Subject: Robots to fetch totes in our picking halls

Hello,

We need a mobile robot that fetches plastic totes from open racks and carries them to the packing benches. Our pickers walk 10 km a shift doing this. We would take 40 a year and can pay 25,000 euros each. You build automation to order, so please plan without moulds or press tools, and with two fitters on assembly.

The totes are 600 x 400 x 220 mm Euro containers, up to 30 kg with their contents, with a long side facing the aisle. Their undersides stand at 350, 660 and 960 mm, on ledges with a 20 mm lip. The ledges leave 500 mm free between them. The rack legs are 700 mm apart, and the floor under the lowest ledge is clear. Aisles are 1,200 mm wide, and the robot must turn round in them with a tote aboard. A conveyor crosses the route at 1,550 mm. The platform lift between the halls limits the empty robot to 150 kg.

It should travel at 1 m/s or more and raise a tote to the top shelf within 10 seconds. It must run 8 hours on a charge and charge itself between shifts. Our charging points are sized for 48 V batteries and an average draw of 135 W per robot. The halls are dry, with concrete floors, joints with steps up to 4 mm and one 4% ramp.

People walk in the same aisles, so ISO 3691-4 applies. Someone will also stand on any low flat surface, so allow for 100 kg there. If the power fails, the tote must stay up, and one person must be able to raise it clear by hand.

Regards,
Warehouse engineering

---

**Getting a 600 mm tote round in a 1,200 mm aisle**

The aisle decides the layout. A fork that carries the tote ahead of the base is the obvious start. But even on a base cut to 700 mm, robot and tote are 1,100 long and 600 wide. Their diagonal is 1,253 mm, which doesn't turn in 1,200. A sliding fork on a base that stays in the aisle adds a second driven axis. The floor under the racks is clear, so I drive the base itself under the totes. It needs a low front deck, with mast and cabinet behind it. The deck lies at 230 mm, under the 350 mm shelf.

The tote then rides over the base, with its middle 212 mm ahead of the centre. The front casters swivel 305 ahead and touch the floor at least 280 ahead, so the load stays inside them.

Two wheels driven at different speeds do the steering. With their axle at the cabinet end, the tote's far corner would swing on a 773 mm radius, a 1,550 mm circle. With the axle in the middle the circle is about 1,010 mm.

**Keeping the drive wheels on the floor**

Four casters and two fixed drive wheels would rock on a 4 mm joint, and one driven wheel would lose its grip. Sprung casters would let the fork nod. So the casters are rigid, and each drive wheel hangs on a milled aluminium rocker with a spring. The spring is squeezed 30 mm at 6.6 N/mm, which is 198 N. It acts 300 mm from the pivot and the axle is at 200, so the tyre gets 297 N, and about 340 N with the drive's own weight.

At the brief's limits the robot weighs 180 kg laden. The ramp asks 71 N, 0.5 m/s² asks 90 N and rolling perhaps 35 N. That is 196 N, or 7.4 N m at each 150 mm wheel. A 200 W servo of 0.64 N m with a 20:1 planetary gearbox gives about 11 N m. At 3,000 rpm the wheel turns at 150 rpm, which is 1.18 m/s. Two 6005 bearings carry the hub, with the tyre's centre 7 mm from their middle, so the gearbox passes torque only.

**The lift**

The fork must go 20 mm under the lowest tote and lift the highest 30 mm, over its lip: from 330 to 990 mm. I give it 740 mm between buffers, from 280 to 1,020. One fixed mast does that with its top at 1,189 mm, so a telescopic one would only add rails.

A belt is cheaper than a screw, but if it breaks, the motor's brake holds nothing. I take a 16 mm ball screw with 10 mm lead. Tote and carriage weigh about 356 N, which asks 356 x 0.01 / (2π x 0.9) = 0.63 N m from a servo rated at 1.27. At 600 rpm it lifts 100 mm/s. The load turns the screw back with about 0.5 N m, and the power-off brake holds 1.5. A 5 mm key through the mast's cap winds the fork up against that brake.

The tote's weight acts 349 mm ahead of the rails: 300 N x 349 mm = 105 N m. Two size 20 rails with two blocks each, 92 mm apart, share it at about 570 N a block. The posts are 40 x 80 aluminium profile with a milled rail seat. A welded steel mast would need its long seats machined after welding, and the price doesn't leave room for that.

The two tines stand 360 mm wide between the ledges. Each is 30 x 18 mm, milled from 7075-T6 aluminium. If one took the whole 300 N, its weakest section, at the tote locator's screws, would see 300 x 204 / 1,280 = 48 MPa. A 1,000 N foot on its tip gives 1,000 x 384 / 1,280 = 300 MPa there. That would bend 6061-T6, which yields at about 275; 7075-T6 yields above 450. With rubber pads above and a switching edge below, the fork is 26 mm thick and passes 34 mm above the tote under the top shelf. The pads hold the tote sideways, and two acetal locators are its back stops.

**Shell and chassis without tools**

The chassis is laser-cut S235 plate, welded: a 5 mm floor, 5 mm side frames and an 8 mm top frame. The pivots and the mast's holes are cut after welding, so distortion doesn't reach them. The skirt that carries the bumper spans 150 mm at each wheel opening. A 500 N knock there gives 500 x 150 / 8 / 46.5 = 202 MPa. It is S355, which yields at about 880 N; S235 would bend at 580.

Front covers are rolled 3 mm aluminium. The rear covers contain the swept slot that the rear scanner looks through, which no rolled sheet gives. Two moulds at some 20,000 euros each would put 1,000 euros on each of a year's robots, so these covers are sintered from PA12. Cabinet and mast panels are 1.5 mm steel, cut and bent.

The front deck is 5 mm aluminium over an opening 265 mm long. A 1,000 N foot gives about 1,000 x 265 / 4 / 1,104 = 60 MPa.

**Power, leads and people**

135 W for 8 hours is 1,080 Wh. A 48 V, 25 Ah lithium iron phosphate pack holds 1,200 and weighs 12 kg. Lead-acid at about 35 Wh/kg would weigh 34 kg, and those 22 kg more would take the robot past its limit of 150. Two copper contacts in the nose do the charging.

One safety scanner sits under the cabinet and one in the nose. Rubber switch edges run round the base and under the fork. A safety controller reads them with three stop buttons and the encoders. Drivers and controller stand on a plate in the cabinet, behind a hatch.

Looms run in saddles along the side frames, and a 10 mm drag chain takes the fork's two leads down the mast. The lamps' LED strips stick on the chassis, behind lenses in the covers, so no base cover has a lead.

**Building and servicing it**

One fitter builds the mast on a bench, with rails, screw and carriage running, while the other fits the drives, battery and wiring in the chassis. The mast is lowered on to two dowels. Then come the electrical plate, cabinet and fork, and the covers last. The front deck opens on battery and computer, and the lift servo drops out through the floor plate.

**Check against the brief**

The model that follows doesn't yet have the side scanners that I call for below, and its fork isn't fully worked out for somebody's foot. Both matters protect people, so both hold up its release.

- Tote and shelves: met. Fork travel is 280 to 1,020 mm for a need of 330 to 990, with 70 mm free on each side between the ledges. The base is 548 mm wide over its bumper and passes the rack's legs with 76 mm on each side, and the 600 mm tote with 50.
- Turning in the aisle: met, about 1,010 mm of the 1,200 laden.
- Height: met, 1,381 mm over the signal tower, under a conveyor at 1,550.
- Mass: to be weighed. My first estimate was 130 kg, but the parts as drawn add up to about 146, close to the limit of 150, and the side scanners called for below come on top. With their brackets, and with what a larger battery adds, they may weigh 4 kg; beyond that, other parts must be lightened.
- Travel speed: met at 1.18 m/s for the 1 m/s asked, cabinet first with the fork low. Fork first it is held to 0.3 m/s.
- Lift time: met. From the 375 mm travel height to 990 takes 6.2 of the 10 s, plus ramps. Coming down is slower, at 50 mm/s.
- Eight hours at 135 W: to be tested. A new pack gives 8.9 h on paper, but one worn below 1,080 / 1,200 = 90% misses the 8. So a larger pack, or its replacement at 90%, has to be settled before release.
- Self-charging: provided; docking is to be tested.
- Ramp: met on torque, 7.4 of 11 N m, and on grip: it asks 196 / 680 = 0.29, and polyurethane on dry concrete gives about 0.5.
- 4 mm steps: to be tested, since the tyres' grip sets the limit, not the motors.
- 100 kg on low surfaces: met for the deck sheet, 60 MPa where 5052-H32 yields above 160. The top frame's front strip, 41 x 8 mm over 362, would by itself see 1,000 x 362 / 4 / 437 = 207 of S235's 235 MPa. Of the laden robot's 1,766 N, the drive wheels bear 680. The rear casters, at most 610 mm behind the front ones, bear (470 - 190) / 0.61 = 459 by the moments given at the end, which leaves 627 for the front. A foot on the deck's front edge adds 1,000 x 730 / 610 = 1,197. With somebody on the very corner, one caster could take nearly all of these 1,824 N, or 186 kg. That is too much for one rated at 120 kg, so I take casters rated at 200, to be tested under that foot. Missed for the fork: the tines bear the foot, but heel, carrier and lift brake have to be worked out for it.
- Power failure: met. The brake holds three times the load, and the key raises the fork 10 mm a turn with 1.5 + 0.63 = 2.1 N m, which one hand can give.
- ISO 3691-4: missed at the sides, which are the weak spot, and otherwise to be assessed. No scanner looks beside the deck, and the tote stands 26 mm out over the bumper on each side. Turning at 11 degrees a second, 0.1 m/s at the tote's corner, only softens that. At rated torque the push there is 66 N m / 0.51 m = 130 N. So a safety scanner on each side must watch the tote's sweep and stop the turn. Its place, price and draw have to be worked out, and whether its field fits into the (1,200 - 1,010) / 2 = 95 mm that the turn leaves to the racks.
- Price: not costed; parts and hours have to be added up against the 25,000 euros before release. The profile mast, bought drives, flat-cut parts and mould-free covers serve it.

One more margin would be thin. In the hardest stop, fork first with the tote at the top, I estimate that full braking puts up to 450 N m into lifting the rear casters, against 470 holding them down. So the braking with the fork up is halved: the drive wheels' springs give 2 x 340 N x 0.28 m = 190 N m of the lift in any stop, so 190 + 260 / 2 = 320 N m is left. The 4% ramp would take about 30 of the 470, so the robot crosses it with the fork low. That stop is the first thing to test.

With the fork above 400 mm the controller brakes at 0.6 m/s² for a scanner and at 0.9 for a button or an edge. From 0.3 m/s the braking then takes 75 mm at most, and each 0.1 s of response adds 30, which is well inside the nose scanner's 1.1 m. Where only a bumper or a tine's tip guards, it goes at 0.075 m/s and stops within 5.4 mm of the tip's 7. The wheel brakes are rated at 0.32 N m instead of 0.64. They hold 2 x 0.32 x 20 / 0.075 = 171 N, and the ramp asks 71. If the power fails at 1.18 m/s down the ramp, they slow the robot at (171 - 71) / 180 = 0.56 m/s², which takes 1.25 m. The rear scanner's stop field reaches 3 m and is set for that.

design.py (build123d, millimetres) builds the pieces and their assembly, and ends with product, the parts list, where each made piece names the folder of its shop programs. Its other words: bodies: what moves as one, the first standing still; joins: how the copies of a body hold; joints: a tree, each at 0 in the pose drawn; stops: copies that meet at the end of a range; couples: gears, screws, belts and cables; rolls: how it runs on the floor; springs: their two ends; cables: drawn only; order: each copy with the way it comes from, and how far; show: about six seconds of the product at work; along: threaded on before the wire is fixed; bends: pressed aside as the other moves; carries: the load of its use; yearly: how many are made in a year; spec: the ratings, loads, sizes and flows of such a product; drives: what moves each axis; tools: tool points with their payload. Part 1 of 5:

FILE: design.py
"""Tote-picking mobile robot: a two-wheel base, a cabinet, a closed mast and a lifting fork.

The fork end (-x) is the front, so the left side is -y. The origin is on the floor between the drive wheels.
"""
from functools import cache
from math import cos, dist, radians, sin, sqrt, tan

from build123d import *


# ---- Base, outside
BASE_L, BASE_W, BASE_R = 800, 520, 70
DECK_Z, DECK_T = 230, 5
COVER_Z, WALL, SEAM = 46, 3, 0.3
COVER_SPLIT, COVER_GAP, DECK_GAP = 85, 2, 1
COVER_SLOT, WINDOW_PLAY = (8.5, 5.5), 2.5  # a cover floats 2.25 along its wall and 0.75 in height
COVER_SCREW_X, COVER_SCREW_Z = (-205, 73), (56, 211)
END_SCREW_Y = 65  # in the nose and the tail
NOTCH_X, NOTCH_L, NOTCH_H = -144, 60, 4
SLIT_HIGH, SLIT_LOW, SLIT_STEP, SLIT_END, SLIT_W = 162, 151, (-139, -116), 78, 3
SLIT_NOSE = 130  # where the slit ends on the nose
BACKING_END, BACKING_NOSE, BACKING_Z, BACKING_H, BACKING_T = 60, 122, 156, 36, 2
LAP_X, LAP_Z = (62, 103), (47, 216)
SLOT_FLOOR, SLOT_ROOF, SLOT_BEVEL, SLOT_BLEND = 116, 157, 8, 30
RAMP_X, RAMP_ANGLE = 125, 36
SLOT_FAN = 22  # the ramps sweep back to the scanner and leave it 250 degrees of view
LAMP_FRONT_Z, LAMP_REAR_Z, LAMP_H, LAMP_TOP_HALF, LAMP_LOW_HALF = 78, 92, 14, 79, 69
SWITCH_Z, STOP_X, SELECTOR_X, PANEL_Y = 196, -276, -157, 242
WINDOW_W, WINDOW_UP, WINDOW_ARC, STOP_WINDOW_DOWN, SELECTOR_WINDOW_DOWN = 50, 22, 9, 23, 18
PILOT_X, PILOT_Z, PILOT_PITCH, PILOT_D = -115, 200, 12, 4
PILOT_LINE, PILOT_LINE_W = [(-124, 216), (-124, 186), (-128, 180)], 2.4  # the line beside the selector is a slit
BUMPER_Z, BUMPER_H, BUMPER_OUT, BUMPER_R, BUMPER_JOINT = 14, 31, 14, 10, -147
DECK_SCREWS = [(-372, 170), (-229, 240), (-210, 205), (0, 205), (58, 240)]

# ---- Chassis
PLATE, FLOOR_Z, TOP_T = 5, 25, 8
FLOOR_TOP, FRAME_TOP = FLOOR_Z + PLATE, DECK_Z - DECK_T
FRAME_UNDER = FRAME_TOP - TOP_T
FRAME_Y, FRAME_END, FRAME_KNEE, REAR_BEAM_X = 181, 228, 32, 55
SKIRT_T, SKIRT_Z, FINGER, FINGER_TOP, TAB_T = 3, 15, 12, 66, 4
BUMPER_LEAD_Y, BUMPER_LEAD_Z, LEAD_NOTCH, REAMER_WAY = 110, 37, 10, 20
LAMP_WALL_R, LAMP_WALL_T, LAMP_WALL_TOP, LAMP_WALL_RUN, STRIP_T, STRIP_H, STRIP_RUN = 60, 2, 100, 45, 2, 10, 42
CASTER_X, CASTER_Y, CASTER_H, CASTER_D, CASTER_TRAIL, CASTER_PITCH, CASTER_ROOM, CASTER_SEAT_END = 305, 165, 100, 75, 25, 60, 70, 345
SEAT_LEG_Y = CASTER_Y - CASTER_ROOM - PLATE
WELD_NUT, WELD_NUT_HOLE = (8, 14, 6.5), 10.5  # DIN 929
MOTOR_WAY = (80, (-55, 40))
DRIVE_WINDOW, DRIVE_WINDOW_TOP = (-42, 52), 178
CLIP_X, CLIP_Z, CLIP_W, CLIP_H, CLIP_L, CLIP_T = (-180, -85, 20), 198, 34, 15, 12, 1.5
LOOM_Y, LOOM_Z, LOOM_W, LOOM_H = 142, 180, 58, 56
RISER_X, RISER_Y, RISER_D = 240, 120, 64
REAR_DECK_SCREW, CABINET_FOOT_SCREW, CABINET_REAR_SCREW = (330, 150), (322, 202), (367, 100)

# ---- Drive units
WHEEL_D, WHEEL_W, TRACK, WHEEL_WEB = 150, 45, 450, 5
AXLE_Z, ROCKER_Y = WHEEL_D / 2, 188
ROCKER_T, ROCKER_WEB, ROCKER_BOSS, ROCKER_HUB, ROCKER_TIP, WHEEL_ROOM = 32, 12, 26, 72, 20, 80
PIVOT_X, PIVOT_Z, PIVOT_D, BUSH_D, BUSH_FLANGE = 200, 48, 12, 16, 1.5
LUG_Y = ROCKER_Y + ROCKER_T + 2
SPRING_X, SPRING_OD, SPRING_WIRE, SPRING_COILS, SPRING_FREE, SPRING_FITTED, SPRING_SUNK = -100, 28, 3, 8, 90, 60, 2
SPRING_Y, SPRING_Z, SWING = ROCKER_Y + ROCKER_T / 2, AXLE_Z + ROCKER_TIP / 2 - SPRING_SUNK, 3
SPRING_TOP, SPRING_POCKET, SPRING_WAY = SPRING_Z + SPRING_FITTED, SPRING_OD + 0.5, 34
TIP_TRAVEL = round((PIVOT_X - SPRING_X) * sin(radians(SWING)))
ROD_D, ROD_THREAD, ROD_FOOT, ROD_STUD, ROD_HEX, ROD_SLOT, SEAT_T, SEAT_PILOT_H = 12, 8, 10, 44, (5.5, 7), (20, 13), 4, 3
ROD_Z, ROD_L = FLOOR_TOP + WELD_NUT[2], SPRING_TOP - SEAT_PILOT_H - FLOOR_TOP - WELD_NUT[2]
DROOP_STOP = (17, 28, AXLE_Z - ROCKER_TIP / 2 - TIP_TRAVEL - FLOOR_TOP)  # bore, outside, height
BUMP_STOP = (ROD_D - 0.3, 20, SPRING_FITTED - TIP_TRAVEL - SEAT_PILOT_H)
SERVO, SPIGOT, SERVO_PCD, SERVO_SHAFT, SERVO_FLANGE, KEY_W, KEY_R = 60, 50, 70, 14, 7, 5, 9  # 60 mm servo flange, DIN 6885 key
SERVO_HOLES = [(a * SERVO_PCD / sqrt(8), b * SERVO_PCD / sqrt(8)) for a in (-1, 1) for b in (-1, 1)]
WHEEL_STATOR_L, LIFT_STATOR_L, BRAKE_L, ENCODER_L, GEARBOX_L, GEAR_RATIO = 56, 81, 32, 22, 72, 20
HUB_BEARING, HUB_BEARING_Z = (25, 47, 12), 18  # 6005
HOUSING_START, HOUSING_FLANGE, HOUSING_END, HOUSING_D, HOUSING_FLANGE_D, HOUSING_THROAT = 6, 6, 47, 56, 82, 38
HUB_START, HUB_SHOULDER_D, HUB_FLANGE_Z, HUB_FLANGE_T, HUB_PILOT, HUB_PCD = 8, 30, 48.5, 6, 4, 44
WHEEL_FACE = HUB_FLANGE_Z + HUB_FLANGE_T
HUB_HOLES = [(HUB_PCD / 2 * cos(radians(a)), HUB_PCD / 2 * sin(radians(a))) for a in (45, 135, 225, 315)]

# ---- Base electrics
BATTERY_X, BATTERY_L, BATTERY_W, BATTERY_H, TRAY_T, STRAP_W, STRAP_FOOT = -132, 160, 270, 165, 2, 60, 24
STRAP_PLAY, PAD_W, PAD_T, PAD_SQUEEZE, PAD_Y, PAD_Z, TRAY_H = 0.4, 50, 6, 2, 45, 31, 60
HANDLE_Y, HANDLE_POCKET = 103, (110, 52, 35)
BATTERY_Z = FLOOR_TOP + TRAY_T
CHARGE_SOCKET, ENABLE_SOCKET, POWER_SOCKET, SOCKET_Y = -63, -41, 56, -60
STRAP_SCREWS = [(BATTERY_X + x, BATTERY_W / 2 + 17) for x in (-18, 18)]
DRIVER_W, DRIVER_H, DRIVER_T, DRIVER_EAR, DRIVER_PITCH = 104, 64, 30, 3, 76
DRIVER_PORTS = {"motor": (-33, -15), "encoder": (-33, 15), "bus in": (-11, -15), "bus out": (-11, 15), "lower limit": (11, -15), "upper limit": (11, 15), "supply": (33, -15), "safety": (33, 15)}
PORT_H = 10
COMPUTER_W, COMPUTER_H, COMPUTER_T, COMPUTER_Z, COMPUTER_HOLES = 150, 90, 48, 160, (166, 60)
COMPUTER_PORTS = {"supply": (-55, -25), "Ethernet": (-55, 0), "CAN": (-55, 25)}
SCANNER_X, SCANNER_Z, SCANNER_BODY, SCANNER_HEAD, SCANNER_HOLES, SCANNER_SEAT = 335, 57, 80, 64, (50, 96), (80, 128, 3)
SCANNER_PLUG = (-SCANNER_BODY / 2 - 15, 20, 23)
NOSE_Z, NOSE_W, NOSE_H, NOSE_FRONT, NOSE_BACK, NOSE_EAR, NOSE_SCREW_Y = 150, 160, 44, 20, 36, 3, 90
DOCK_X, DOCK_Z, DOCK_W, DOCK_H, DOCK_T, CONTACT_Y, CONTACT_W, CONTACT_H, CONTACT_T, DOCK_SCREW_Y = -384, 90, 88, 36, 14, 17, 22, 24, 5, 36
CONTACT_SUNK, SLEEVE_D, LUG_SLOT_W, LUG_SUNK, DOCK_WINDOW = 2, 8, 11, 4, (28, (-50, 12))
SLEEVE_HOLE = SLEEVE_D + 0.1
HAT_W, HAT_H, HAT_T, HAT_FOOT, HAT_PITCH, PANEL_HOLE = 64, 40, 3, 20, 88, 22.3
STUB_D, STUB_L, PLUG_D, PLUG_L, COUPLER_L, COUPLER_RISE = 8, 7, 10, 28, 20, 9  # M8 connectors, IEC 61076-2-104
LAMP_PLUG_Z, BUMPER_PLUG_Z, PILOT_GAP, PILOT_BODY, PILOT_PLUG, PILOT_CLIP = 80, 45, 3, (18, 32, 32), (0, -16, -14), (-135, 165)
CHARGE_X, CHARGE_CLIP_X, CHARGE_CLIP_Y, CHARGE_CLIP_Z = -262, -335, -40, (85, 165)

# ---- Mast
SHEET = 1.5
MAST_X, MAST_DEPTH, MAST_EDGE_R = 77, 94, 3
POST_Y, POST_L, POST_A, POST_B = 190, 934, 80, 40  # 40 x 80 slot-8 profile
SLOT_X = (MAST_X + POST_B / 2, MAST_X + POST_A - POST_B / 2)
POST_OUT, POST_IN = POST_Y + POST_B / 2, POST_Y - POST_B / 2
T_OPEN, T_LIP, T_WIDE, T_DEEP, POST_CORE = 8.2, 4.3, 20, 12.2, 6.8
POST_SEAT, POST_FLOAT, RAIL_SEAT, RAIL_SEAT_W = 2, 0.5, 1, 20.5
FOOT_T, FOOT_END, HEAD_T, HEAD_DEPTH, HEAD_HALF = 12, 295, 15, 90, 206
FOOT_TOP = DECK_Z + FOOT_T
HEAD_Z = FOOT_TOP + POST_L - 2 * POST_SEAT
MAST_TOP = HEAD_Z + HEAD_T + SHEET
SIDE_SCREW_Z = (675, 895, 1115)
FRONT_SCREW_Z, RETURN_SCREW_Z, REAR_SCREW_Z, REAR_SCREW_Y = (710, 860, 1135), (285, 560), (720, 930, 1060, 1112, 1145), 192
MAST_LIP, CAP_SCREWS = 30, [(x, 162) for x in (92, 142)]
FRONT_Z, FRONT_LIP_Z, FRONT_LIP = (DECK_Z + SHEET, MAST_TOP), (250, 1170), 20
PANEL_FIXINGS = [(MAST_X, 70, z) for z in (FOOT_TOP - 5, HEAD_Z + HEAD_T / 2)]
FORK_SLOT_W, BRUSH_X, BRUSH_W, BRUSH_T, BRISTLE_T = 24, 86, 10, 3, 1.5
ANTENNA_AT, ANTENNA_D, ANTENNA_H, ANTENNA_LEAD_D, EYE_AT = (140, 100), 46, 12, 10, (112, 140)
MAST_BOLTS, GUSSET_BOLTS, MAST_DOWEL = [(92, 100), (150, 100)], [(220, 195), (272, 195)], (190, 160)
GUSSET_T, GUSSET_TOP, GUSSET_END, GUSSET_SCREW_Z = 3, 480, 290, (290, 450)
TOWER_X, TOWER_D, TOWER_BODY, TOWER_TIER, TOWER_PITCH, TOWER_PLUG = 146, 45, 90, 34, 28, 36
TOWER_WINDOW, TOWER_WINDOW_Z, TOWER_WINDOW_TURN = (22, 22), 66, 30
MAST_SEAM_H = 55

# ---- Lift
FORK_Z, FORK_LOW, FORK_HIGH, SHELF_Z, TRAVEL_Z = 714, 280, 1020, 960, 375  # it works from 300 to 1000; the limits trip 15 before the buffers
RAIL_L, RAIL_W, RAIL_H, RAIL_PITCH, RAIL_END, RAIL_HOLES = 928, 20, 17.5, 60, 14, 16  # size 20 profile rail
RAIL_Z, RAIL_Y = FOOT_TOP + 1, POST_IN + RAIL_SEAT
BLOCK_L, BLOCK_W, BLOCK_H, BLOCK_PATTERN, BLOCK_THREAD, BLOCK_AT = 77, 44, 30, (32, 36), 6, (11, 103)
SCREW_X, SCREW_D, SCREW_LEAD = 112, 16, 10
LIFT_MOTOR_Z, LANTERN, LANTERN_WINDOW, LANTERN_WINDOW_Z = 170, 64, 38, 33
FIXED_BEARING, FLOAT_BEARING = (12, 28, 8), (10, 26, 8)  # 7001 pair, 6000
FLOAT_SEAT, FLOAT_THROAT, TOWER_LEAD_D = 11, 22, 12
WINDING_KEY, WINDING_DEPTH, WINDING_HOLE = 5, 8, 12
SEAT_FLANGE, SEAT_FLANGE_D, SEAT_SPIGOT, SEAT_THROAT, CAP_T, CAP_BORE = 6, 84, 15, 24, 4, 23
SOCKET_ROOM, LOCKNUT = (34, 2.5), (12, 21, 8)
SHIM, PAIR_PROUD = (22, 27.8, 0.2), 0.1  # the shim is picked so that the pair stands 0.05 to 0.15 out of its seat
SHOULDER_Z = FOOT_TOP + SEAT_FLANGE
COUPLING_Z, COUPLING_D, COUPLING_L = 185, 32, 36
NUT_D, NUT_L, NUT_FLANGE_D, NUT_FLANGE_T, NUT_FLATS, NUT_PCD = 28, 57, 48, 10, 40, 38  # DIN 69051 form B
NUT_SEAT = NUT_D + 0.5  # the nut finds the screw's line before it is tightened
NUT_HOLES = [(NUT_PCD / 2 * cos(radians(a)), NUT_PCD / 2 * sin(radians(a))) for a in (45, 90, 135, 225, 270, 315)]
CHEEK_T, CHEEK_STEP, CHEEK_REAR, CHEEK_NOSE, FINGER_ROOM = 12, 108, 162, 60, 25
CHEEK_LOW, CHEEK_TOP = FOOT_TOP + FINGER_ROOM - FORK_LOW, HEAD_Z - FINGER_ROOM - FORK_HIGH
CHEEK_OUT = RAIL_Y - BLOCK_H
CHEEK_Y = CHEEK_OUT - CHEEK_T / 2
BRIDGE_W, BRIDGE_T, BRIDGE_AT, BRIDGE_SCREW_X, BRIDGE_RELIEF = 50, 30, 42, (107, 128), (11, 17)
BRIDGE_MID, BRIDGE_BACK = BRIDGE_AT + BRIDGE_T / 2, SCREW_X + BRIDGE_W / 2
BUFFER_Y, BUFFER_D, BUFFER_H, SPACER_FLATS, BUFFER_STUD = 70, 30, 25, 17, 10
SPACER_L = FORK_LOW + BRIDGE_AT - FOOT_TOP - BUFFER_H
LIMIT_Y, LIMIT_X, LIMIT_AT, LIMIT_T, LIMIT_SCREW_X, FLAG_L, FLAG_W, FLAG_T = -60, 157.5, 80, 3, 142, 60, 24, 3
GUIDE_X, GUIDE_Y, GUIDE_LIP, GUIDE_LIP_Z, GUIDE_TAB, GUIDE_SCREW_Y = MAST_X + HEAD_DEPTH, (18, 120), 21, (260, 1160), 24, (78, 108)
GUIDE_CLIP_W, GUIDE_CLIP_Z, MAST_LEADS_Z = 18, (520, 720, 920, 1120), 440
CHAIN_X, CHAIN_MOVING_Y, CHAIN_FIXED_Y, CHAIN_FIXED_Z, CHAIN_PITCH, CHAIN_LEAD_Y = (BRIDGE_BACK + GUIDE_X) / 2, 32, 92, 580, 32, 70
CHAIN_END, CHAIN_RISE, CHAIN_R, CHAIN_LOOP = 13, CHAIN_X - BRIDGE_BACK, (CHAIN_FIXED_Y - CHAIN_MOVING_Y) / 2, 1110

# ---- Fork and tote
TINE_TIP, TINE_T, HEEL_X, HEEL_T, HEEL_H, TINE_R, TINE_LEAD = -392, 20, 28, 30, 75, 6.5, (40, 6)
TINE_W, FORK_W, GRIP_T, EDGE_W, EDGE_T, TIP_T = 30, 360, 2, 12, 6, 10  # the edges give 4 and the tips 7
TINE_Y, CARRIER_X, CARRIER_T = (FORK_W - TINE_W) / 2, HEEL_X + HEEL_T, 12
TINE_EDGE_END, CARRIER_EDGE_L = CARRIER_X + 10, 290
CARRIER_SCREW_AT, HEEL_SCREW_AT, HEEL_DOWEL_AT, CARRIER_NOTCH_W, CARRIER_NOTCH_AT = (2, 26, 50), (18, 50), -12, 16, 61
CARRIER_LOW, CARRIER_R = CHEEK_LOW + EDGE_T, 4.5
TOTE_SENSOR_AT, TOTE_SENSOR_PITCH, TOTE_SENSOR_W, FORK_UNIT_T = 55, 24, 20, 14  # it looks at the flat middle panel of the tote, 89 from the nearest rib
JUNCTION_AT, JUNCTION_W, JUNCTION_H, JUNCTION_PITCH = 12, 40, 30, 16
FORK_CLIP_Y, FORK_CLIP_AT, BRIDGE_CLIP, BRIDGE_CLIP_TURN = 92, (6, 60), (120, 101), -57
TOTE_X, TOTE_L, TOTE_W, TOTE_H, TOTE_RIB, TOTE_WALL = -212, 600, 400, 220, 16, 2.5
LOCATOR_L, LOCATOR_H, LOCATOR_RAMP, LOCATOR_PITCH, TOTE_PLAY = 16, 10, (4, 7), 16, 10  # a tote 10 too far back stands flat, and the ramps take 4 more
LOCATOR_X = TOTE_X + TOTE_W / 2 - TOTE_RIB + TOTE_PLAY
LOCATOR_SCREW = (LOCATOR_L + LOCATOR_RAMP[0]) / 2

# ---- Cabinet and console
CAB_X, CAB_END, CAB_HALF, CAB_R, CAB_TOP, PLINTH_T = 74, 400, 237, 40, 627, 2
CAB_Z, CAB_RIM = DECK_Z + PLINTH_T, CAB_TOP - SHEET
CAB_LIP, CAB_FOOT, CAB_RETURN = 23, 45, 60
HATCH_HALF, HATCH_Z, HATCH_LAP = 150, (275, 585), 20
HATCH_SCREWS = [(CAB_END, HATCH_HALF + 11, z) for z in (HATCH_Z[0], sum(HATCH_Z) / 2, HATCH_Z[1])]
LID_SCREW_Y = 225
LID_MAST_SCREWS, LID_SCREWS = [(x, LID_SCREW_Y) for x in SLOT_X], [(300, LID_SCREW_Y), (388, 120)]
CONSOLE_X, CONSOLE_KNEE, CONSOLE_TOP, CONSOLE_ANGLE, CONSOLE_HALF = 174, 188, 693, 25, 211
CONSOLE = Location(Plane((CONSOLE_KNEE, 0, CONSOLE_TOP), (cos(radians(CONSOLE_ANGLE)), 0, -sin(radians(CONSOLE_ANGLE))), (sin(radians(CONSOLE_ANGLE)), 0, cos(radians(CONSOLE_ANGLE)))))
CONSOLE_STOP, CONSOLE_RESET, DISPLAY_AT = (88, -150), (52, -85), (70, 55)  # down the slope, across
DISPLAY_H, DISPLAY_W, DISPLAY_CUT, DISPLAY_HOLES = 118, 186, (94, 162), (106, 174)
BEZEL, DISPLAY_DEPTH = 5, 28
GLASS = ((-44, 44), (-77, 77), (BEZEL - 1, BEZEL))
GUARD_D, GUARD_H = 76, 36

# ---- Electrical plate
PANEL_X, PANEL_T, PANEL_Z, PANEL_LIP, PANEL_SCREW_X, PANEL_SCREW_Z = 175, 2, (275, 595), 26, 191, (300, 440)
PANEL_PLAY = 0.4  # on each side: the plate slides in between the gussets, and its flanges spring out to them as the screws are tightened
PANEL_FACE, PANEL_HALF = PANEL_X + PANEL_T, POST_OUT - PANEL_PLAY
ANTENNA_WAY = (10, 578)
DIN_Z, DIN_L, DIN_SCREW_Y = 510, 380, (-182, 0, 182)  # EN 60715 rail, 35 x 7.5
DRIVER_Y, DRIVER_Z = (-65, 25, -155), 370  # left wheel, right wheel, lift
BOARD_Y, BOARD_Z, BOARD_L, BOARD_W, BOARD_R, BOARD_T, STANDOFF = 135, 360, 160, 100, 3, 1.6, 8
BOARD_HOLES = [(k * (BOARD_L / 2 - 5), s * (BOARD_W / 2 - 5)) for k in (-1, 0, 1) for s in (-1, 1)]
STANDOFFS = [(BOARD_Y - v, BOARD_Z + u) for u, v in BOARD_HOLES]
SOCKET_PITCH, SOCKET_ROW = 25, 35
BOARD_SOCKETS = {name: ((k - (len(row) - 1) / 2) * SOCKET_PITCH, s * SOCKET_ROW)
                 for s, row in ((1, ("supply", "pilot lamps", "tower", "tote sensor", "display")), (-1, ("lamp 1", "lamp 3", "lamp 2", "lamp 4", "computer")))
                 for k, name in enumerate(row)}
BOND_AT = (-60, 295)
DIN_UNITS = {"Converter": (-165, 40, 125, 113), "Contactor": (-115, 45, 86, 92), "Precharge unit": (-78, 18, 90, 70), "Main breaker": (-45, 36, 84, 76),  # y, width, height, depth
             "Service socket": (-5, 30, 84, 70), "Safety relay": (80, 112, 110, 113), "Network switch": (162, 34, 115, 80)}

# ---- Threads: pitch, clearance hole, and the heads of ISO 4762, 7380 and 10642 with their keys
PITCH = {3: 0.5, 4: 0.7, 5: 0.8, 6: 1, 8: 1.25, 10: 1.5}
CLEAR = {3: 3.4, 4: 4.5, 5: 5.5, 6: 6.6, 8: 9}
COUNTERBORE, POST_SUNK, LUG_T = {4: 8, 6: 11, 8: 15}, 5, 0.8
WASHER, WASHER_T = {5: (5.3, 9), 6: (6.4, 10)}, 1
CAP_HEAD = {3: (5.5, 2.5), 4: (7, 3), 5: (8.5, 4), 6: (10, 5), 8: (13, 6)}
BUTTON_HEAD = {3: (5.7, 2), 4: (7.6, 2.5), 5: (9.5, 3), 6: (10.5, 4), 8: (14, 5)}
FLANGE_HEAD = {4: (9.4, 0.8)}  # ISO 7380-2
FLAT_HEAD = {4: (8.96, 2.5), 5: (11.2, 3), 8: (17.92, 5)}
CLINCH = {4: (5.4, 7.9), 5: (6.4, 8.7)}
STANDOFF_D, DOWEL_PRESS, DOWEL_SLIP, DOWEL_SLOT, LEAD_IN = 4.2, 0.03, 0.03, 12, 0.4

UP, DOWN, FRONT, REAR, LEFT, RIGHT = (0, 0, 1), (0, 0, -1), (-1, 0, 0), (1, 0, 0), (0, -1, 0), (0, 1, 0)
SIDES = (-1, 1)
ON_BASE = (Align.CENTER, Align.CENTER, Align.MIN)
CUT = Mode.SUBTRACT


# ================================================================ Features that many pieces share

def aim(point, way, x_dir=None):
    """A place whose z points along way."""
    return Location(Plane(point, x_dir or ((0, 1, 0) if abs(way[0]) > 0.9 else (1, 0, 0)), way))


def both(points):
    """Each point on the left and on the right."""
    return [(p[0], s * p[1], *p[2:]) for p in points for s in SIDES]


def at_z(points, z):
    return [(x, y, z) for x, y in points]


def pattern(x, y, pitch):
    return [(x + a * pitch[0] / 2, y + b * pitch[1] / 2) for a in SIDES for b in SIDES]


def block(xs, ys, zs, mode=Mode.ADD):
    with Locations((sum(xs) / 2, sum(ys) / 2, sum(zs) / 2)):
        Box(*(abs(b - a) for a, b in (xs, ys, zs)), mode=mode)


def boss(points, way, d, height, mode=Mode.ADD):
    with Locations(*[aim(p, way) for p in points]):
        Cylinder(d / 2, height, align=ON_BASE, mode=mode)


def drill(points, way, d, depth):
    boss(points, way, d, depth, CUT)


def tap(points, way, d, depth):
    """A blind thread, with its core hole three pitches deeper."""
    drill(points, way, d, depth)
    drill(points, way, round(d - PITCH[d], 1), depth + 3 * PITCH[d])


def countersink(points, way, d, depth):
    """A clearance hole for an ISO 10642 screw."""
    drill(points, way, CLEAR[d], depth)
    with Locations(*[aim(p, way) for p in points]):
        Cone(FLAT_HEAD[d][0] / 2, CLEAR[d] / 2, (FLAT_HEAD[d][0] - CLEAR[d]) / 2, align=ON_BASE, mode=CUT)


def profile(points, plane=Plane.XY):
    """A closed sketch through corners (u, v) or (u, v, radius)."""
    with BuildSketch() as s:
        with BuildLine():
            Polyline(*[p[:2] for p in points], close=True)
        make_face()
        for u, v, r in (p for p in points if len(p) == 3):
            fillet(s.vertices().sort_by_distance((u, v, 0))[0], r)
    face = s.sketch.face()
    return plane * (face if face.normal_at().Z > 0 else -face)


def rounded(xs, ys, r, plane=Plane.XY):
    return profile([(xs[0], ys[0], r), (xs[1], ys[0], r), (xs[1], ys[1], r), (xs[0], ys[1], r)], plane)


def turned(points, mode=Mode.ADD):
    """Revolves an outline of (diameter, z) about z."""
    revolve(profile([(d / 2, *rest) for d, *rest in points], Plane.XZ), Axis.Z, mode=mode)


def flange(a, b, on, to, reach, t, r):
    """A right-angle bend and its leg. The wall's outer face ends on the line a to b, heading 'on'; the leg heads 'to', and is 'reach' long outside."""
    plane = Plane(a, on, Vector(on).cross(Vector(to)))
    with BuildSketch() as s:
        with BuildLine():
            CenterArc((0, r + t), r + t, -90, 90)
            Polyline((r + t, r + t), (r + t, reach), (r, reach), (r, r + t))
            CenterArc((0, r + t), r, -90, 90)
            Line((0, t), (0, 0))
        make_face()
    extrude(plane * s.sketch, amount=dist(a, b), dir=(Vector(b) - Vector(a)).normalized())


def hat_section(width, height, foot, t, plane):
    """A top-hat section bent at a radius of t: outside width and height, feet standing out by 'foot'."""
    w = width / 2
    half = [(w, height, 2 * t), (w, t, t), (w + foot, t), (w + foot, 0), (w - t, 0, 2 * t), (w - t, height - t, t)]
    return profile(half + [(-p[0], *p[1:]) for p in reversed(half)], plane)


def channel_section(width, height, t, plane):
    """A channel standing on its legs, bent at a radius of t."""
    w = width / 2
    half = [(w, height, 2 * t), (w, 0), (w - t, 0), (w - t, height - t, t)]
    return profile(half + [(-p[0], *p[1:]) for p in reversed(half)], plane)


def base_outline(inset, z=0):
    return rounded((inset - BASE_L / 2, BASE_L / 2 - inset), (inset - BASE_W / 2, BASE_W / 2 - inset), BASE_R - inset, Plane.XY.offset(z))


def mirrored(part):
    with BuildPart() as p:
        add(mirror(part, Plane.XZ, mode=Mode.PRIVATE))
    return p.part


CASTERS = both([(-CASTER_X, CASTER_Y), (CASTER_X, CASTER_Y)])
FINGERS = ([aim((COVER_SCREW_X[0], s * (BASE_W / 2 - WALL), 0), (0, s, 0), (-s, 0, 0)) for s in SIDES]
           + [aim((k * (BASE_L / 2 - WALL), s * END_SCREW_Y, 0), (k, 0, 0), (0, k, 0)) for k in SIDES for s in SIDES])
SEAM_TABS = [aim((COVER_SCREW_X[1], s * (BASE_W / 2 - 2 * WALL), 0), (0, s, 0), (-s, 0, 0)) for s in SIDES]
COVER_TABS = FINGERS + SEAM_TABS
RISERS = both([(RISER_X, RISER_Y)])
LIFT_HOLES = [(SCREW_X + x, y) for x, y in SERVO_HOLES]
POST_CORES = both([(x, POST_Y) for x in SLOT_X])
LIMIT_HOLES = [(LIMIT_SCREW_X, LIMIT_Y + y) for y in (-8, 8)]
RAIL_SCREW_Z = [RAIL_END + k * RAIL_PITCH for k in range(RAIL_HOLES)]
BLOCK_HOLES = [p for z in BLOCK_AT for p in pattern(SLOT_X[1], z, BLOCK_PATTERN)]
DRIVER_HOLES = [(0, s * DRIVER_PITCH / 2) for s in SIDES]
BUFFERS = both([(SCREW_X, BUFFER_Y)])
GUIDE_FOOT_HOLES, GUIDE_HEAD_HOLES = [(GUIDE_X + 16, y) for y in GUIDE_SCREW_Y], [(GUIDE_X, y, HEAD_Z + HEAD_T / 2) for y in (GUIDE_Y[0] + 12, GUIDE_Y[1] - 40)]
GUIDE_CHAIN_HOLES = [(GUIDE_X, CHAIN_FIXED_Y + s * CHAIN_PITCH / 2, CHAIN_FIXED_Z) for s in SIDES]


# ================================================================ Chassis: one MIG weldment

def make_floor_plate():
    with BuildPart() as p:
        extrude(base_outline(WALL + SKIRT_T), amount=PLATE)
        drill(at_z(CASTERS, 0), UP, 2 * CASTER_ROOM - 4, PLATE)
        for s in SIDES:  # wheel openings
            extrude(rounded((-WHEEL_D / 2, WHEEL_D / 2), (s * (FRAME_Y + PLATE + 1), s * BASE_W), 5), amount=PLATE, mode=CUT)
        extrude(rounded((SCREW_X - MOTOR_WAY[0] / 2, SCREW_X + MOTOR_WAY[0] / 2), MOTOR_WAY[1], 6), amount=PLATE, mode=CUT)  # the lift servo is changed through here
        drill(at_z(both([(SPRING_X, SPRING_Y)]), 0), UP, WELD_NUT_HOLE, PLATE)
        drill(at_z(both(STRAP_SCREWS), 0), UP, 5, PLATE)
    return p.part


def make_side_frame():
    """Its throat lets the scanner look past it, and its window lets a drive swing up until the wheel comes off over the skirt. Its knee is welded under the rear caster's seat."""
    seat, arm, (front, rear) = CASTER_H + PLATE, SLOT_ROOF + 8, DRIVE_WINDOW
    outline = [(-FRAME_END, FLOOR_TOP), (front, FLOOR_TOP), (front, DRIVE_WINDOW_TOP, 12), (rear, DRIVE_WINDOW_TOP, 12), (rear, FLOOR_TOP), (FRAME_END, FLOOR_TOP),
               (FRAME_END, CASTER_H - PLATE - FRAME_KNEE, 10), (FRAME_END + FRAME_KNEE, CASTER_H - PLATE), (FRAME_END + FRAME_KNEE, CASTER_H), (FRAME_END, CASTER_H), (FRAME_END, seat),
               (200, seat, 20), (118, arm, 3), (280, arm, 40), (350, 200), (350, FRAME_UNDER), (-380, FRAME_UNDER), (-380, 200), (-335, 170, 30), (-FRAME_END, 130, 15)]
    with BuildPart() as p:
        extrude(profile(outline, Plane.XZ), amount=PLATE)
        drill([(PIVOT_X, 0, PIVOT_Z)], LEFT, PIVOT_D, PLATE)
        drill([(x, 0, SWITCH_Z) for x in (STOP_X, SELECTOR_X)], LEFT, 20, PLATE)
        drill([(x + s * HAT_PITCH / 2, 0, SWITCH_Z) for x in (STOP_X, SELECTOR_X) for s in SIDES], LEFT, 5, PLATE)
        extrude(rounded((-195, -75), (70, 150), 15, Plane.XZ), amount=PLATE, mode=CUT)
    return p.part


def make_rear_beam():
    with BuildPart() as p:
        block((0, PLATE), (-FRAME_Y, FRAME_Y), (FLOOR_TOP, FRAME_UNDER))
        for s in SIDES:  # windows for the looms
            extrude(rounded((s * LOOM_Y - LOOM_W / 2, s * LOOM_Y + LOOM_W / 2), (LOOM_Z - LOOM_H / 2, LOOM_Z + LOOM_H / 2), 8, Plane.YZ), amount=PLATE, mode=CUT)
        extrude(rounded((-70, 70), (50, 100), 15, Plane.YZ), amount=PLATE, mode=CUT)
    return p.part


def make_front_beam():
    with BuildPart() as p:
        add(make_rear_beam())
        drill([(0, y, z) for y, z in pattern(0, COMPUTER_Z, COMPUTER_HOLES)], REAR, 4, PLATE)
    return p.part


def make_top_frame():
    with BuildPart() as p:
        extrude(base_outline(WALL + 1), amount=TOP_T)
        for xs, half in (((-355, -240), 150), ((-220, 45), 172), ((SCREW_X - 38, SCREW_X + 38), 52), ((290, 352), 120), ((175, 275), 65)):
            extrude(rounded(xs, (-half, half), 8), amount=TOP_T, mode=CUT)
        with Locations(*COVER_TABS):  # notches locate the cover tabs
            Box(2 * FINGER + 0.4, 4 * TOP_T, 2 * TAB_T, mode=CUT)
        drill(at_z(RISERS, 0), UP, RISER_D + 2, TOP_T)
        drill(at_z(both([(SPRING_X, SPRING_Y)]), 0), UP, SPRING_WAY, TOP_T)  # rod, spring, seat and nut go in here
        drill(at_z(both(DECK_SCREWS + [REAR_DECK_SCREW, CABINET_REAR_SCREW]), 0), UP, 5, TOP_T)
        drill(at_z(both([CABINET_FOOT_SCREW]), 0), UP, 6, TOP_T)
        drill(at_z(both(MAST_BOLTS + GUSSET_BOLTS), 0), UP, 8, TOP_T)
        drill(at_z(both([MAST_DOWEL]), 0), UP, 8 - DOWEL_PRESS, TOP_T)
    return p.part


def make_caster_seat():
    with BuildPart() as p:
        section = channel_section(2 * (CASTER_ROOM + PLATE), CASTER_H + PLATE - FLOOR_TOP, PLATE, Plane.YZ.offset(FRAME_END - CASTER_X))
        extrude(section, amount=CASTER_SEAT_END - FRAME_END)
        drill(at_z(pattern(0, 0, (CASTER_PITCH, CASTER_PITCH)), CASTER_H - FLOOR_TOP), UP, WELD_NUT_HOLE, PLATE)
    return p.part


def make_pivot_lug():
    with BuildPart() as p:
        extrude(profile([(-24, FLOOR_TOP - PIVOT_Z), (24, FLOOR_TOP - PIVOT_Z), (16, 16, 12), (-16, 16, 12)], Plane.XZ), amount=PLATE)
        drill([(0, 0, 0)], LEFT, PIVOT_D, PLATE)
    return p.part


def skirt_band(keep):
    """One of the two bands round the floor plate, which carry the bumper. They are butt-welded where the plate backs them."""
    s, notch = 1 if keep == Keep.TOP else -1, LEAD_NOTCH / 2
    extrude(base_outline(WALL, SKIRT_Z), amount=COVER_Z - SKIRT_Z)
    extrude(base_outline(WALL + SKIRT_T, SKIRT_Z), amount=COVER_Z - SKIRT_Z, mode=CUT)
    split(bisect_by=Plane.YZ.offset(BUMPER_JOINT), keep=keep)
    extrude(rounded((BUMPER_LEAD_Y - notch, BUMPER_LEAD_Y + notch), (BUMPER_LEAD_Z - notch, FINGER_TOP), 4, Plane.YZ), amount=s * BASE_L, mode=CUT)  # the bumper's lead is laid in here
    for plane in [Plane(place) for place in FINGERS if s * place.position.X > 0]:  # fingers for the covers' lower screws
        extrude(profile([(-FINGER, COVER_Z), (FINGER, COVER_Z), (FINGER, FINGER_TOP, 4), (-FINGER, FINGER_TOP, 4)], plane), amount=-SKIRT_T)
        drill([plane.from_local_coords((0, COVER_SCREW_Z[0], 0))], tuple(-plane.z_dir), 4, SKIRT_T)


def make_front_skirt():
    with BuildPart() as p:
        skirt_band(Keep.BOTTOM)
    return p.part


def make_rear_skirt():
    """It spans both wheel openings unbroken, and bears a knock of 880 N there. Drill and reamer reach the rockers' pivots through its notches."""
    half = REAMER_WAY / 2
    with BuildPart() as p:
        skirt_band(Keep.TOP)
        extrude(rounded((PIVOT_X - half, PIVOT_X + half), (PIVOT_Z - half, FINGER_TOP), 6, Plane.XZ), amount=BASE_W, both=True, mode=CUT)
    return p.part


def make_lamp_carrier():
    """A wall that stands on the floor plate behind a corner's lens. The LED strip sticks on its outside and shines outward, so that no cover has a lead."""
    with BuildPart() as p:
        extrude(corner_band(LAMP_WALL_R, LAMP_WALL_R - LAMP_WALL_T, 0, LAMP_WALL_RUN), amount=LAMP_WALL_TOP - FLOOR_TOP)
    return p.part


def tab(root, tip, screw):
    with BuildPart() as p:
        extrude(profile([(-FINGER, root), (-FINGER, tip, 4), (FINGER, tip, 4), (FINGER, root)]), amount=-TAB_T)
        drill([(0, screw, 0)], DOWN, 4, TAB_T)
    return p.part


def make_cover_tab():
    return tab(FRAME_TOP - 1, FRAME_UNDER - 14, COVER_SCREW_Z[1])


def make_seam_tab():
    """Welded inside the skirt, so that the rear cover's lap fits between it and the front cover."""
    return tab(FLOOR_TOP + 3, FINGER_TOP, COVER_SCREW_Z[0])


def make_scanner_seat():
    length, width, t = SCANNER_SEAT
    with BuildPart() as p:
        extrude(channel_section(width, SCANNER_Z - FLOOR_TOP, t, Plane.YZ.offset(-length / 2 + 4)), amount=length - 8)
        drill(at_z(pattern(0, 0, SCANNER_HOLES), SCANNER_Z - FLOOR_TOP), DOWN, CLINCH[5][0], t)
    return p.part


def make_dock_plate():
    """Carries the charging contacts and, above them, the nose scanner."""
    foot, w, nose, (window, heights) = DOCK_W / 2 + 1, NOSE_SCREW_Y + 7, NOSE_Z - DOCK_Z, DOCK_WINDOW
    half = [(foot, FLOOR_TOP - DOCK_Z), (foot, 0, 10), (w, nose - NOSE_H / 2 - 10, 10), (w, nose + NOSE_H / 2 + 10, 5)]
    with BuildPart() as p:
        extrude(profile(half + [(-u, *rest) for u, *rest in reversed(half)], Plane.YZ), amount=PLATE)
        extrude(rounded((-window, window), heights, 6, Plane.YZ), amount=PLATE, mode=CUT)
        extrude(rounded((-NOSE_W / 2 - 1, NOSE_W / 2 + 1), (nose - NOSE_H / 2 - 1, nose + NOSE_H / 2 + 1), 4, Plane.YZ), amount=PLATE, mode=CUT)
        drill(both([(0, DOCK_SCREW_Y, 0), (0, NOSE_SCREW_Y, nose)]), REAR, 4, PLATE)
    return p.part


# ================================================================ Base covers: rolled aluminium in front, sintered nylon round the scanner

def slot_profile(offset, top):
    """The scanner slot as seen on the left wall, widened by an offset."""
    floor, slope, ramp = SLOT_FLOOR - offset, tan(radians(RAMP_ANGLE)), RAMP_X - offset / sin(radians(RAMP_ANGLE))
    points = [(ramp + (SLOT_ROOF - top) / slope, top), (ramp + (SLOT_ROOF - floor) / slope, floor, SLOT_BLEND + offset), (BASE_L, floor), (BASE_L, top)]
    return profile(points, Plane.XZ.offset(BASE_W / 2))


@cache
def base_skin(inset):
    """The left half of the base as one solid, with the scanner slot; with an inset, the room inside the covers."""
    floor, roof = SLOT_FLOOR - inset, SLOT_ROOF + inset
    fan = Vector(sin(radians(SLOT_FAN)), cos(radians(SLOT_FAN)), 0)
    with BuildPart() as p:
        extrude(base_outline(inset, COVER_Z), amount=SLOT_ROOF + 30 - COVER_Z)
        split(bisect_by=Plane.XZ, keep=Keep.TOP)
        extrude(slot_profile(inset, SLOT_ROOF + 40), amount=BASE_W, dir=fan, both=True, mode=CUT)
        outer = [f for f in p.faces() if abs(f.normal_at().Z) < 0.01 and f.center().Y < -1]
        lip = [e for f in outer for e in f.edges() if floor - 0.1 < e.bounding_box().min.Z < SLOT_ROOF and e.center().X > RAMP_X - 30 and e.bounding_box().size.X + e.bounding_box().size.Y > 1]
        chamfer(lip, SLOT_BEVEL)
        split(bisect_by=Plane.XY.offset(roof), keep=Keep.BOTTOM)
        extrude(base_outline(inset, roof), amount=FRAME_TOP - DECK_GAP - roof)
        split(bisect_by=Plane.XZ, keep=Keep.TOP)
    return p.part


def lamp_outline(place, gap):
    """A corner lamp as seen along the corner's diagonal, which is the way that its lens goes in."""
    h = LAMP_H / 2 + gap
    points = [(-LAMP_TOP_HALF - 2 * gap, h), (-LAMP_LOW_HALF - gap, -h), (LAMP_LOW_HALF + gap, -h), (LAMP_TOP_HALF + 2 * gap, h)]
    return place * profile(points, Plane((0, 0, 0), (-1, 1, 0), (1, 1, 0)).offset(10))


def switch_window(x, down):
    """A shield-shaped window over a switch bracket."""
    w, side = WINDOW_W / 2, SWITCH_Z - down + WINDOW_ARC
    with BuildSketch() as s:
        with BuildLine():
            Polyline((x - w, side), (x - w, SWITCH_Z + WINDOW_UP), (x + w, SWITCH_Z + WINDOW_UP), (x + w, side))
            ThreePointArc((x + w, side), (x, SWITCH_Z - down), (x - w, side))
        make_face()
        fillet(s.vertices(), 4)
    return Plane.XZ.offset(BASE_W / 2) * s.sketch


def cover_slots(points, way, depth):
    """Level slots for a cover's screws."""
    with BuildSketch() as slot:
        SlotOverall(*COVER_SLOT)
    for p in points:
        extrude(aim(p, way) * slot.sketch, amount=depth, mode=CUT)


def corner_band(outer, inner, height, run):
    """A strip round a base corner, about the corner's centre, running on along both walls."""
    points = [(outer, -run), (outer, outer, outer), (-run, outer), (-run, inner), (inner, inner, inner), (inner, -run)]
    return profile(points, Plane.XY.offset(-height / 2))


LAMP_PLACES = [Pos(a * (BASE_L / 2 - BASE_R), b * (BASE_W / 2 - BASE_R), z) * Rot(0, 0, turn)
               for a, b, z, turn in ((-1, -1, LAMP_FRONT_Z, 180), (-1, 1, LAMP_FRONT_Z, 90), (1, -1, LAMP_REAR_Z, 270), (1, 1, LAMP_REAR_Z, 0))]


@cache
def front_cover():
    side, nose, corner, half = Plane.XZ.offset(BASE_W / 2), Plane.YZ.offset(-BASE_L / 2), LAMP_PLACES[0].position, SLIT_W / 2
    slit = [(corner.X + 5, SLIT_HIGH), (SLIT_STEP[0], SLIT_HIGH, 12), (SLIT_STEP[1], SLIT_LOW, 12), (SLIT_END, SLIT_LOW)]
    top, low, h = *(half_width * sqrt(2) - BASE_R + WALL + 1 for half_width in (LAMP_TOP_HALF, LAMP_LOW_HALF)), LAMP_H / 2 + SEAM
    lamp = [(0, h), (top, h), (low, -h), (0, -h)]
    with BuildPart() as p:
        extrude(base_outline(0, COVER_Z), amount=FRAME_TOP - DECK_GAP - COVER_Z)
        extrude(base_outline(WALL, COVER_Z), amount=FRAME_TOP - DECK_GAP - COVER_Z, mode=CUT)
        split(bisect_by=Plane.YZ.offset(COVER_SPLIT - COVER_GAP / 2), keep=Keep.BOTTOM)
        split(bisect_by=Plane.XZ.offset(COVER_GAP / 2), keep=Keep.TOP)
        block((-BASE_L / 2, corner.X), (-BASE_W / 2, corner.Y), (corner.Z - h, corner.Z + h), CUT)
        extrude(profile([(corner.X + u, corner.Z + v) for u, v in lamp], side), amount=-WALL, mode=CUT)
        extrude(profile([(corner.Y + u, corner.Z + v) for u, v in lamp], nose), amount=WALL, mode=CUT)
        cover_slots([(-BASE_L / 2, -END_SCREW_Y, z) for z in COVER_SCREW_Z], REAR, WALL)
        block((-BASE_L / 2, corner.X + 5), (-BASE_W / 2, -SLIT_NOSE), (SLIT_HIGH - half, SLIT_HIGH + half), CUT)  # the line is a slit as wide as the sheet is thick
        extrude(profile([(x, z + half, *r) for x, z, *r in slit] + [(x, z - half, *r) for x, z, *r in reversed(slit)], side), amount=-WALL, mode=CUT)
        extrude(switch_window(STOP_X, STOP_WINDOW_DOWN), amount=WALL, dir=RIGHT, mode=CUT)
        block((NOTCH_X - NOTCH_L / 2, NOTCH_X + NOTCH_L / 2), (-BASE_W / 2, 0), (COVER_Z, COVER_Z + NOTCH_H), CUT)
        for width, height, z in ((DOCK_W, DOCK_H, DOCK_Z), (NOSE_W, NOSE_H, NOSE_Z)):  # windows for the contacts and the nose scanner
            extrude(rounded((-width / 2 - WINDOW_PLAY, 10), (z - height / 2 - WINDOW_PLAY, z + height / 2 + WINDOW_PLAY), 4, nose), amount=WALL, mode=CUT)
        cover_slots([(x, -BASE_W / 2, z) for x in COVER_SCREW_X for z in COVER_SCREW_Z], RIGHT, WALL)
    return p.part


def make_front_cover_left():
    with BuildPart() as p:
        add(front_cover())
        extrude(switch_window(SELECTOR_X, SELECTOR_WINDOW_DOWN), amount=WALL, dir=RIGHT, mode=CUT)
        drill([(PILOT_X, -BASE_W / 2, PILOT_Z + k * PILOT_PITCH) for k in (-1, 0, 1)], RIGHT, PILOT_D + 0.4, WALL)
        line = [(x + s * PILOT_LINE_W / 2, z) for s in SIDES for x, z in PILOT_LINE[::s]]
        extrude(profile(line, Plane.XZ.offset(BASE_W / 2)), amount=WALL, dir=RIGHT, mode=CUT)
    return p.part


def make_front_cover_right():
    return mirrored(front_cover())

@cache
def make_rear_cover_left():
    """One piece with the scanner's slot and its bevel."""
    lap = Plane.XZ.offset(BASE_W / 2 - 2 * WALL)
    with BuildPart() as p:
        add(base_skin(0))
        add(base_skin(WALL), mode=CUT)
        split(bisect_by=Plane.YZ.offset(COVER_SPLIT + COVER_GAP / 2), keep=Keep.TOP)
        split(bisect_by=Plane.XZ.offset(COVER_GAP / 2), keep=Keep.TOP)
        extrude(rounded(LAP_X, LAP_Z, 3, lap), amount=WALL)  # the front cover's two screws at the seam clamp this lap
        extrude(lamp_outline(LAMP_PLACES[2], SEAM), amount=BASE_R, mode=CUT)
        drill([(SCANNER_X, 0, SLOT_FLOOR)], DOWN, SCANNER_HEAD + 4, WALL)
        cover_slots([(COVER_SCREW_X[1], -BASE_W / 2, z) for z in COVER_SCREW_Z], RIGHT, 2 * WALL)
        cover_slots([(BASE_L / 2, -END_SCREW_Y, z) for z in COVER_SCREW_Z], FRONT, WALL)
    return p.part


def make_rear_cover_right():
    return mirrored(make_rear_cover_left())


def make_slit_backing():
    """Shuts a front cover's slit from end to end, ties the cover together across it, and makes the line dark."""
    with BuildPart() as p:
        extrude(base_outline(WALL), amount=BACKING_H / 2, both=True)
        extrude(base_outline(WALL + BACKING_T), amount=BACKING_H / 2, both=True, mode=CUT)
        split(bisect_by=Plane.YZ.offset(BACKING_END), keep=Keep.BOTTOM)
        split(bisect_by=Plane.XZ.offset(BACKING_NOSE), keep=Keep.TOP)
    return p.part


def make_lamp_lens():
    with BuildPart() as p:
        extrude(corner_band(BASE_R, BASE_R - WALL, 2 * LAMP_H, 60), amount=2 * LAMP_H)
        extrude(lamp_outline(Location(), 0), amount=BASE_R, mode=Mode.INTERSECT)
        extrude(corner_band(BASE_R - WALL, BASE_R - WALL - 2, LAMP_H + 8, 50), amount=LAMP_H + 8)  # bonding flange
    return p.part


def deck(keep):
    with BuildPart() as p:
        extrude(base_outline(0), amount=DECK_T)
        split(bisect_by=Plane.YZ.offset(CAB_X if keep == Keep.TOP else CAB_X - SEAM), keep=keep)
    return p.part


def make_front_deck():
    with BuildPart() as p:
        add(deck(Keep.BOTTOM))
        countersink(at_z(both(DECK_SCREWS), DECK_T), DOWN, 5, DECK_T)
    return p.part


def make_rear_deck():
    with BuildPart() as p:
        add(deck(Keep.TOP))
        extrude(rounded((0, SCREW_X + 38), (-52, 52), 8), amount=DECK_T, mode=CUT)
        drill(at_z(RISERS, 0), UP, RISER_D + 2, DECK_T)
        drill(at_z(both(MAST_BOLTS + GUSSET_BOLTS + [MAST_DOWEL]), 0), UP, CLEAR[8], DECK_T)
        drill(at_z(both([CABINET_FOOT_SCREW, CABINET_REAR_SCREW]), 0), UP, CLEAR[6], DECK_T)
        countersink(at_z(both([REAR_DECK_SCREW]), DECK_T), DOWN, 5, DECK_T)
    return p.part


def make_switch_bracket():
    height = PANEL_Y - FRAME_Y - PLATE
    with BuildPart() as p:
        extrude(hat_section(HAT_W, height, HAT_FOOT, HAT_T, Plane.XZ.offset(-HAT_H / 2)), amount=HAT_H)
        drill([(0, 0, height)], DOWN, PANEL_HOLE, HAT_T)
        drill([(s * HAT_PITCH / 2, 0, 0) for s in SIDES], UP, CLEAR[5], HAT_T)
    return p.part


def make_joint_strip():
    """Covers the joint of the two bumpers."""
    with BuildPart() as p:
        extrude(rounded((-25, 25), (-5, 5), 1), amount=1)
    return p.part


def make_battery_tray():
    half, reach = BATTERY_L / 2 + PAD_T - PAD_SQUEEZE + TRAY_T, (BATTERY_W + STRAP_PLAY) / 2 + TRAY_T + STRAP_FOOT
    flat = half - 2 * TRAY_T
    with BuildPart() as p:
        block((-flat, flat), (-reach, reach), (0, TRAY_T))
        for s in SIDES:
            flange((s * flat, -reach, 0), (s * flat, reach, 0), (s, 0, 0), UP, TRAY_H, TRAY_T, TRAY_T)
        drill([(x - BATTERY_X, y, 0) for x, y in both(STRAP_SCREWS)], UP, CLEAR[5], TRAY_T)
    return p.part


def make_battery_strap():
    """Its long legs lie against the pack's ends, and spring to suit its size."""
    with BuildPart() as p:
        extrude(hat_section(BATTERY_W + STRAP_PLAY + 2 * TRAY_T, BATTERY_H + PAD_T - PAD_SQUEEZE + TRAY_T, STRAP_FOOT, TRAY_T, Plane.YZ.offset(-STRAP_W / 2)), amount=STRAP_W)
        drill([(x - BATTERY_X, y, 0) for x, y in both(STRAP_SCREWS)], UP, CLEAR[5], TRAY_T)
    return p.part


def make_battery_pad():
    """Tray and strap squeeze it by a third, so that the pack has no play."""
    with BuildPart() as p:
        extrude(rounded((-PAD_W / 2, PAD_W / 2), (-PAD_W / 2, PAD_W / 2), 5), amount=PAD_T)
    return p.part


def lug_slot(s):
    """Keeps a cable lug pointing down, with a wall between the poles."""
    x, w = s * CONTACT_Y, LUG_SLOT_W / 2
    return rounded((x - w, x + w), (-DOCK_H / 2 - w, w + 1), 3.5)


def make_dock_block():
    with BuildPart() as p:
        extrude(rounded((-DOCK_W / 2, DOCK_W / 2), (-DOCK_H / 2, DOCK_H / 2), 3), amount=DOCK_T)
        for s in SIDES:  # the pockets keep the contacts from turning
            x, w, h = s * CONTACT_Y, CONTACT_W / 2 + 0.2, CONTACT_H / 2 + 0.2
            extrude(rounded((x - w, x + w), (-h, h), 3.5, Plane.XY.offset(DOCK_T)), amount=-CONTACT_SUNK, mode=CUT)
            extrude(lug_slot(s), amount=LUG_SUNK, mode=CUT)
        drill([(s * CONTACT_Y, 0, 0) for s in SIDES], UP, SLEEVE_HOLE, DOCK_T)
        drill([(s * DOCK_SCREW_Y, 0, 0) for s in SIDES], UP, CLEAR[4], DOCK_T)
        drill([(s * DOCK_SCREW_Y, 0, DOCK_T) for s in SIDES], DOWN, COUNTERBORE[4], 7)
    return p.part


def make_dock_contact():
    with BuildPart() as p:
        extrude(rounded((-CONTACT_W / 2, CONTACT_W / 2), (-CONTACT_H / 2, CONTACT_H / 2), 4), amount=CONTACT_T)
        countersink([(0, 0, CONTACT_T)], DOWN, 5, CONTACT_T)
    return p.part


# ================================================================ Drive unit; z points out along the axle from the rocker's inner face

@cache
def make_rocker_left():
    """Its pivot lies low and far from the axle, so that driving and braking change the tyre's load by only 0.24 of their force."""
    tip, boss_r, hub_r, drop = ROCKER_TIP / 2, ROCKER_BOSS / 2, ROCKER_HUB / 2, PIVOT_Z - AXLE_Z
    top = [(SPRING_X - 18, tip, 4), (SPRING_X + 20, tip, 12), (-30, hub_r, 20), (30, hub_r, 20), (PIVOT_X + boss_r + 2, drop + boss_r - 2, 10)]
    bottom = [(PIVOT_X + boss_r + 2, drop - boss_r, 10), (-30, 2 - hub_r, 20), (SPRING_X + 20, -tip, 12), (SPRING_X - 18, -tip, 4)]
    pad = Plane((SPRING_X, tip, ROCKER_T / 2), REAR, RIGHT)
    with BuildPart() as p:
        extrude(profile(top + bottom), amount=ROCKER_T)
        block((-WHEEL_ROOM, WHEEL_ROOM), (-ROCKER_HUB, ROCKER_HUB), (ROCKER_WEB, ROCKER_T), CUT)
        drill([(0, 0, 0)], UP, SPIGOT, ROCKER_WEB)
        drill([(PIVOT_X, drop, 0)], UP, BUSH_D, ROCKER_T)
        chamfer([e for e in p.edges().filter_by(GeomType.CIRCLE) if min(abs(e.radius - d / 2) for d in (SPIGOT, BUSH_D)) < 0.01], LEAD_IN)
        drill(at_z(SERVO_HOLES, 0), UP, CLEAR[5], ROCKER_WEB)
        drill([pad.origin], LEFT, SPRING_POCKET, SPRING_SUNK)
        with BuildSketch(pad):  # the rod stays free past both stops
            SlotOverall(*ROD_SLOT)
        extrude(amount=-ROCKER_TIP, mode=CUT)
    return p.part
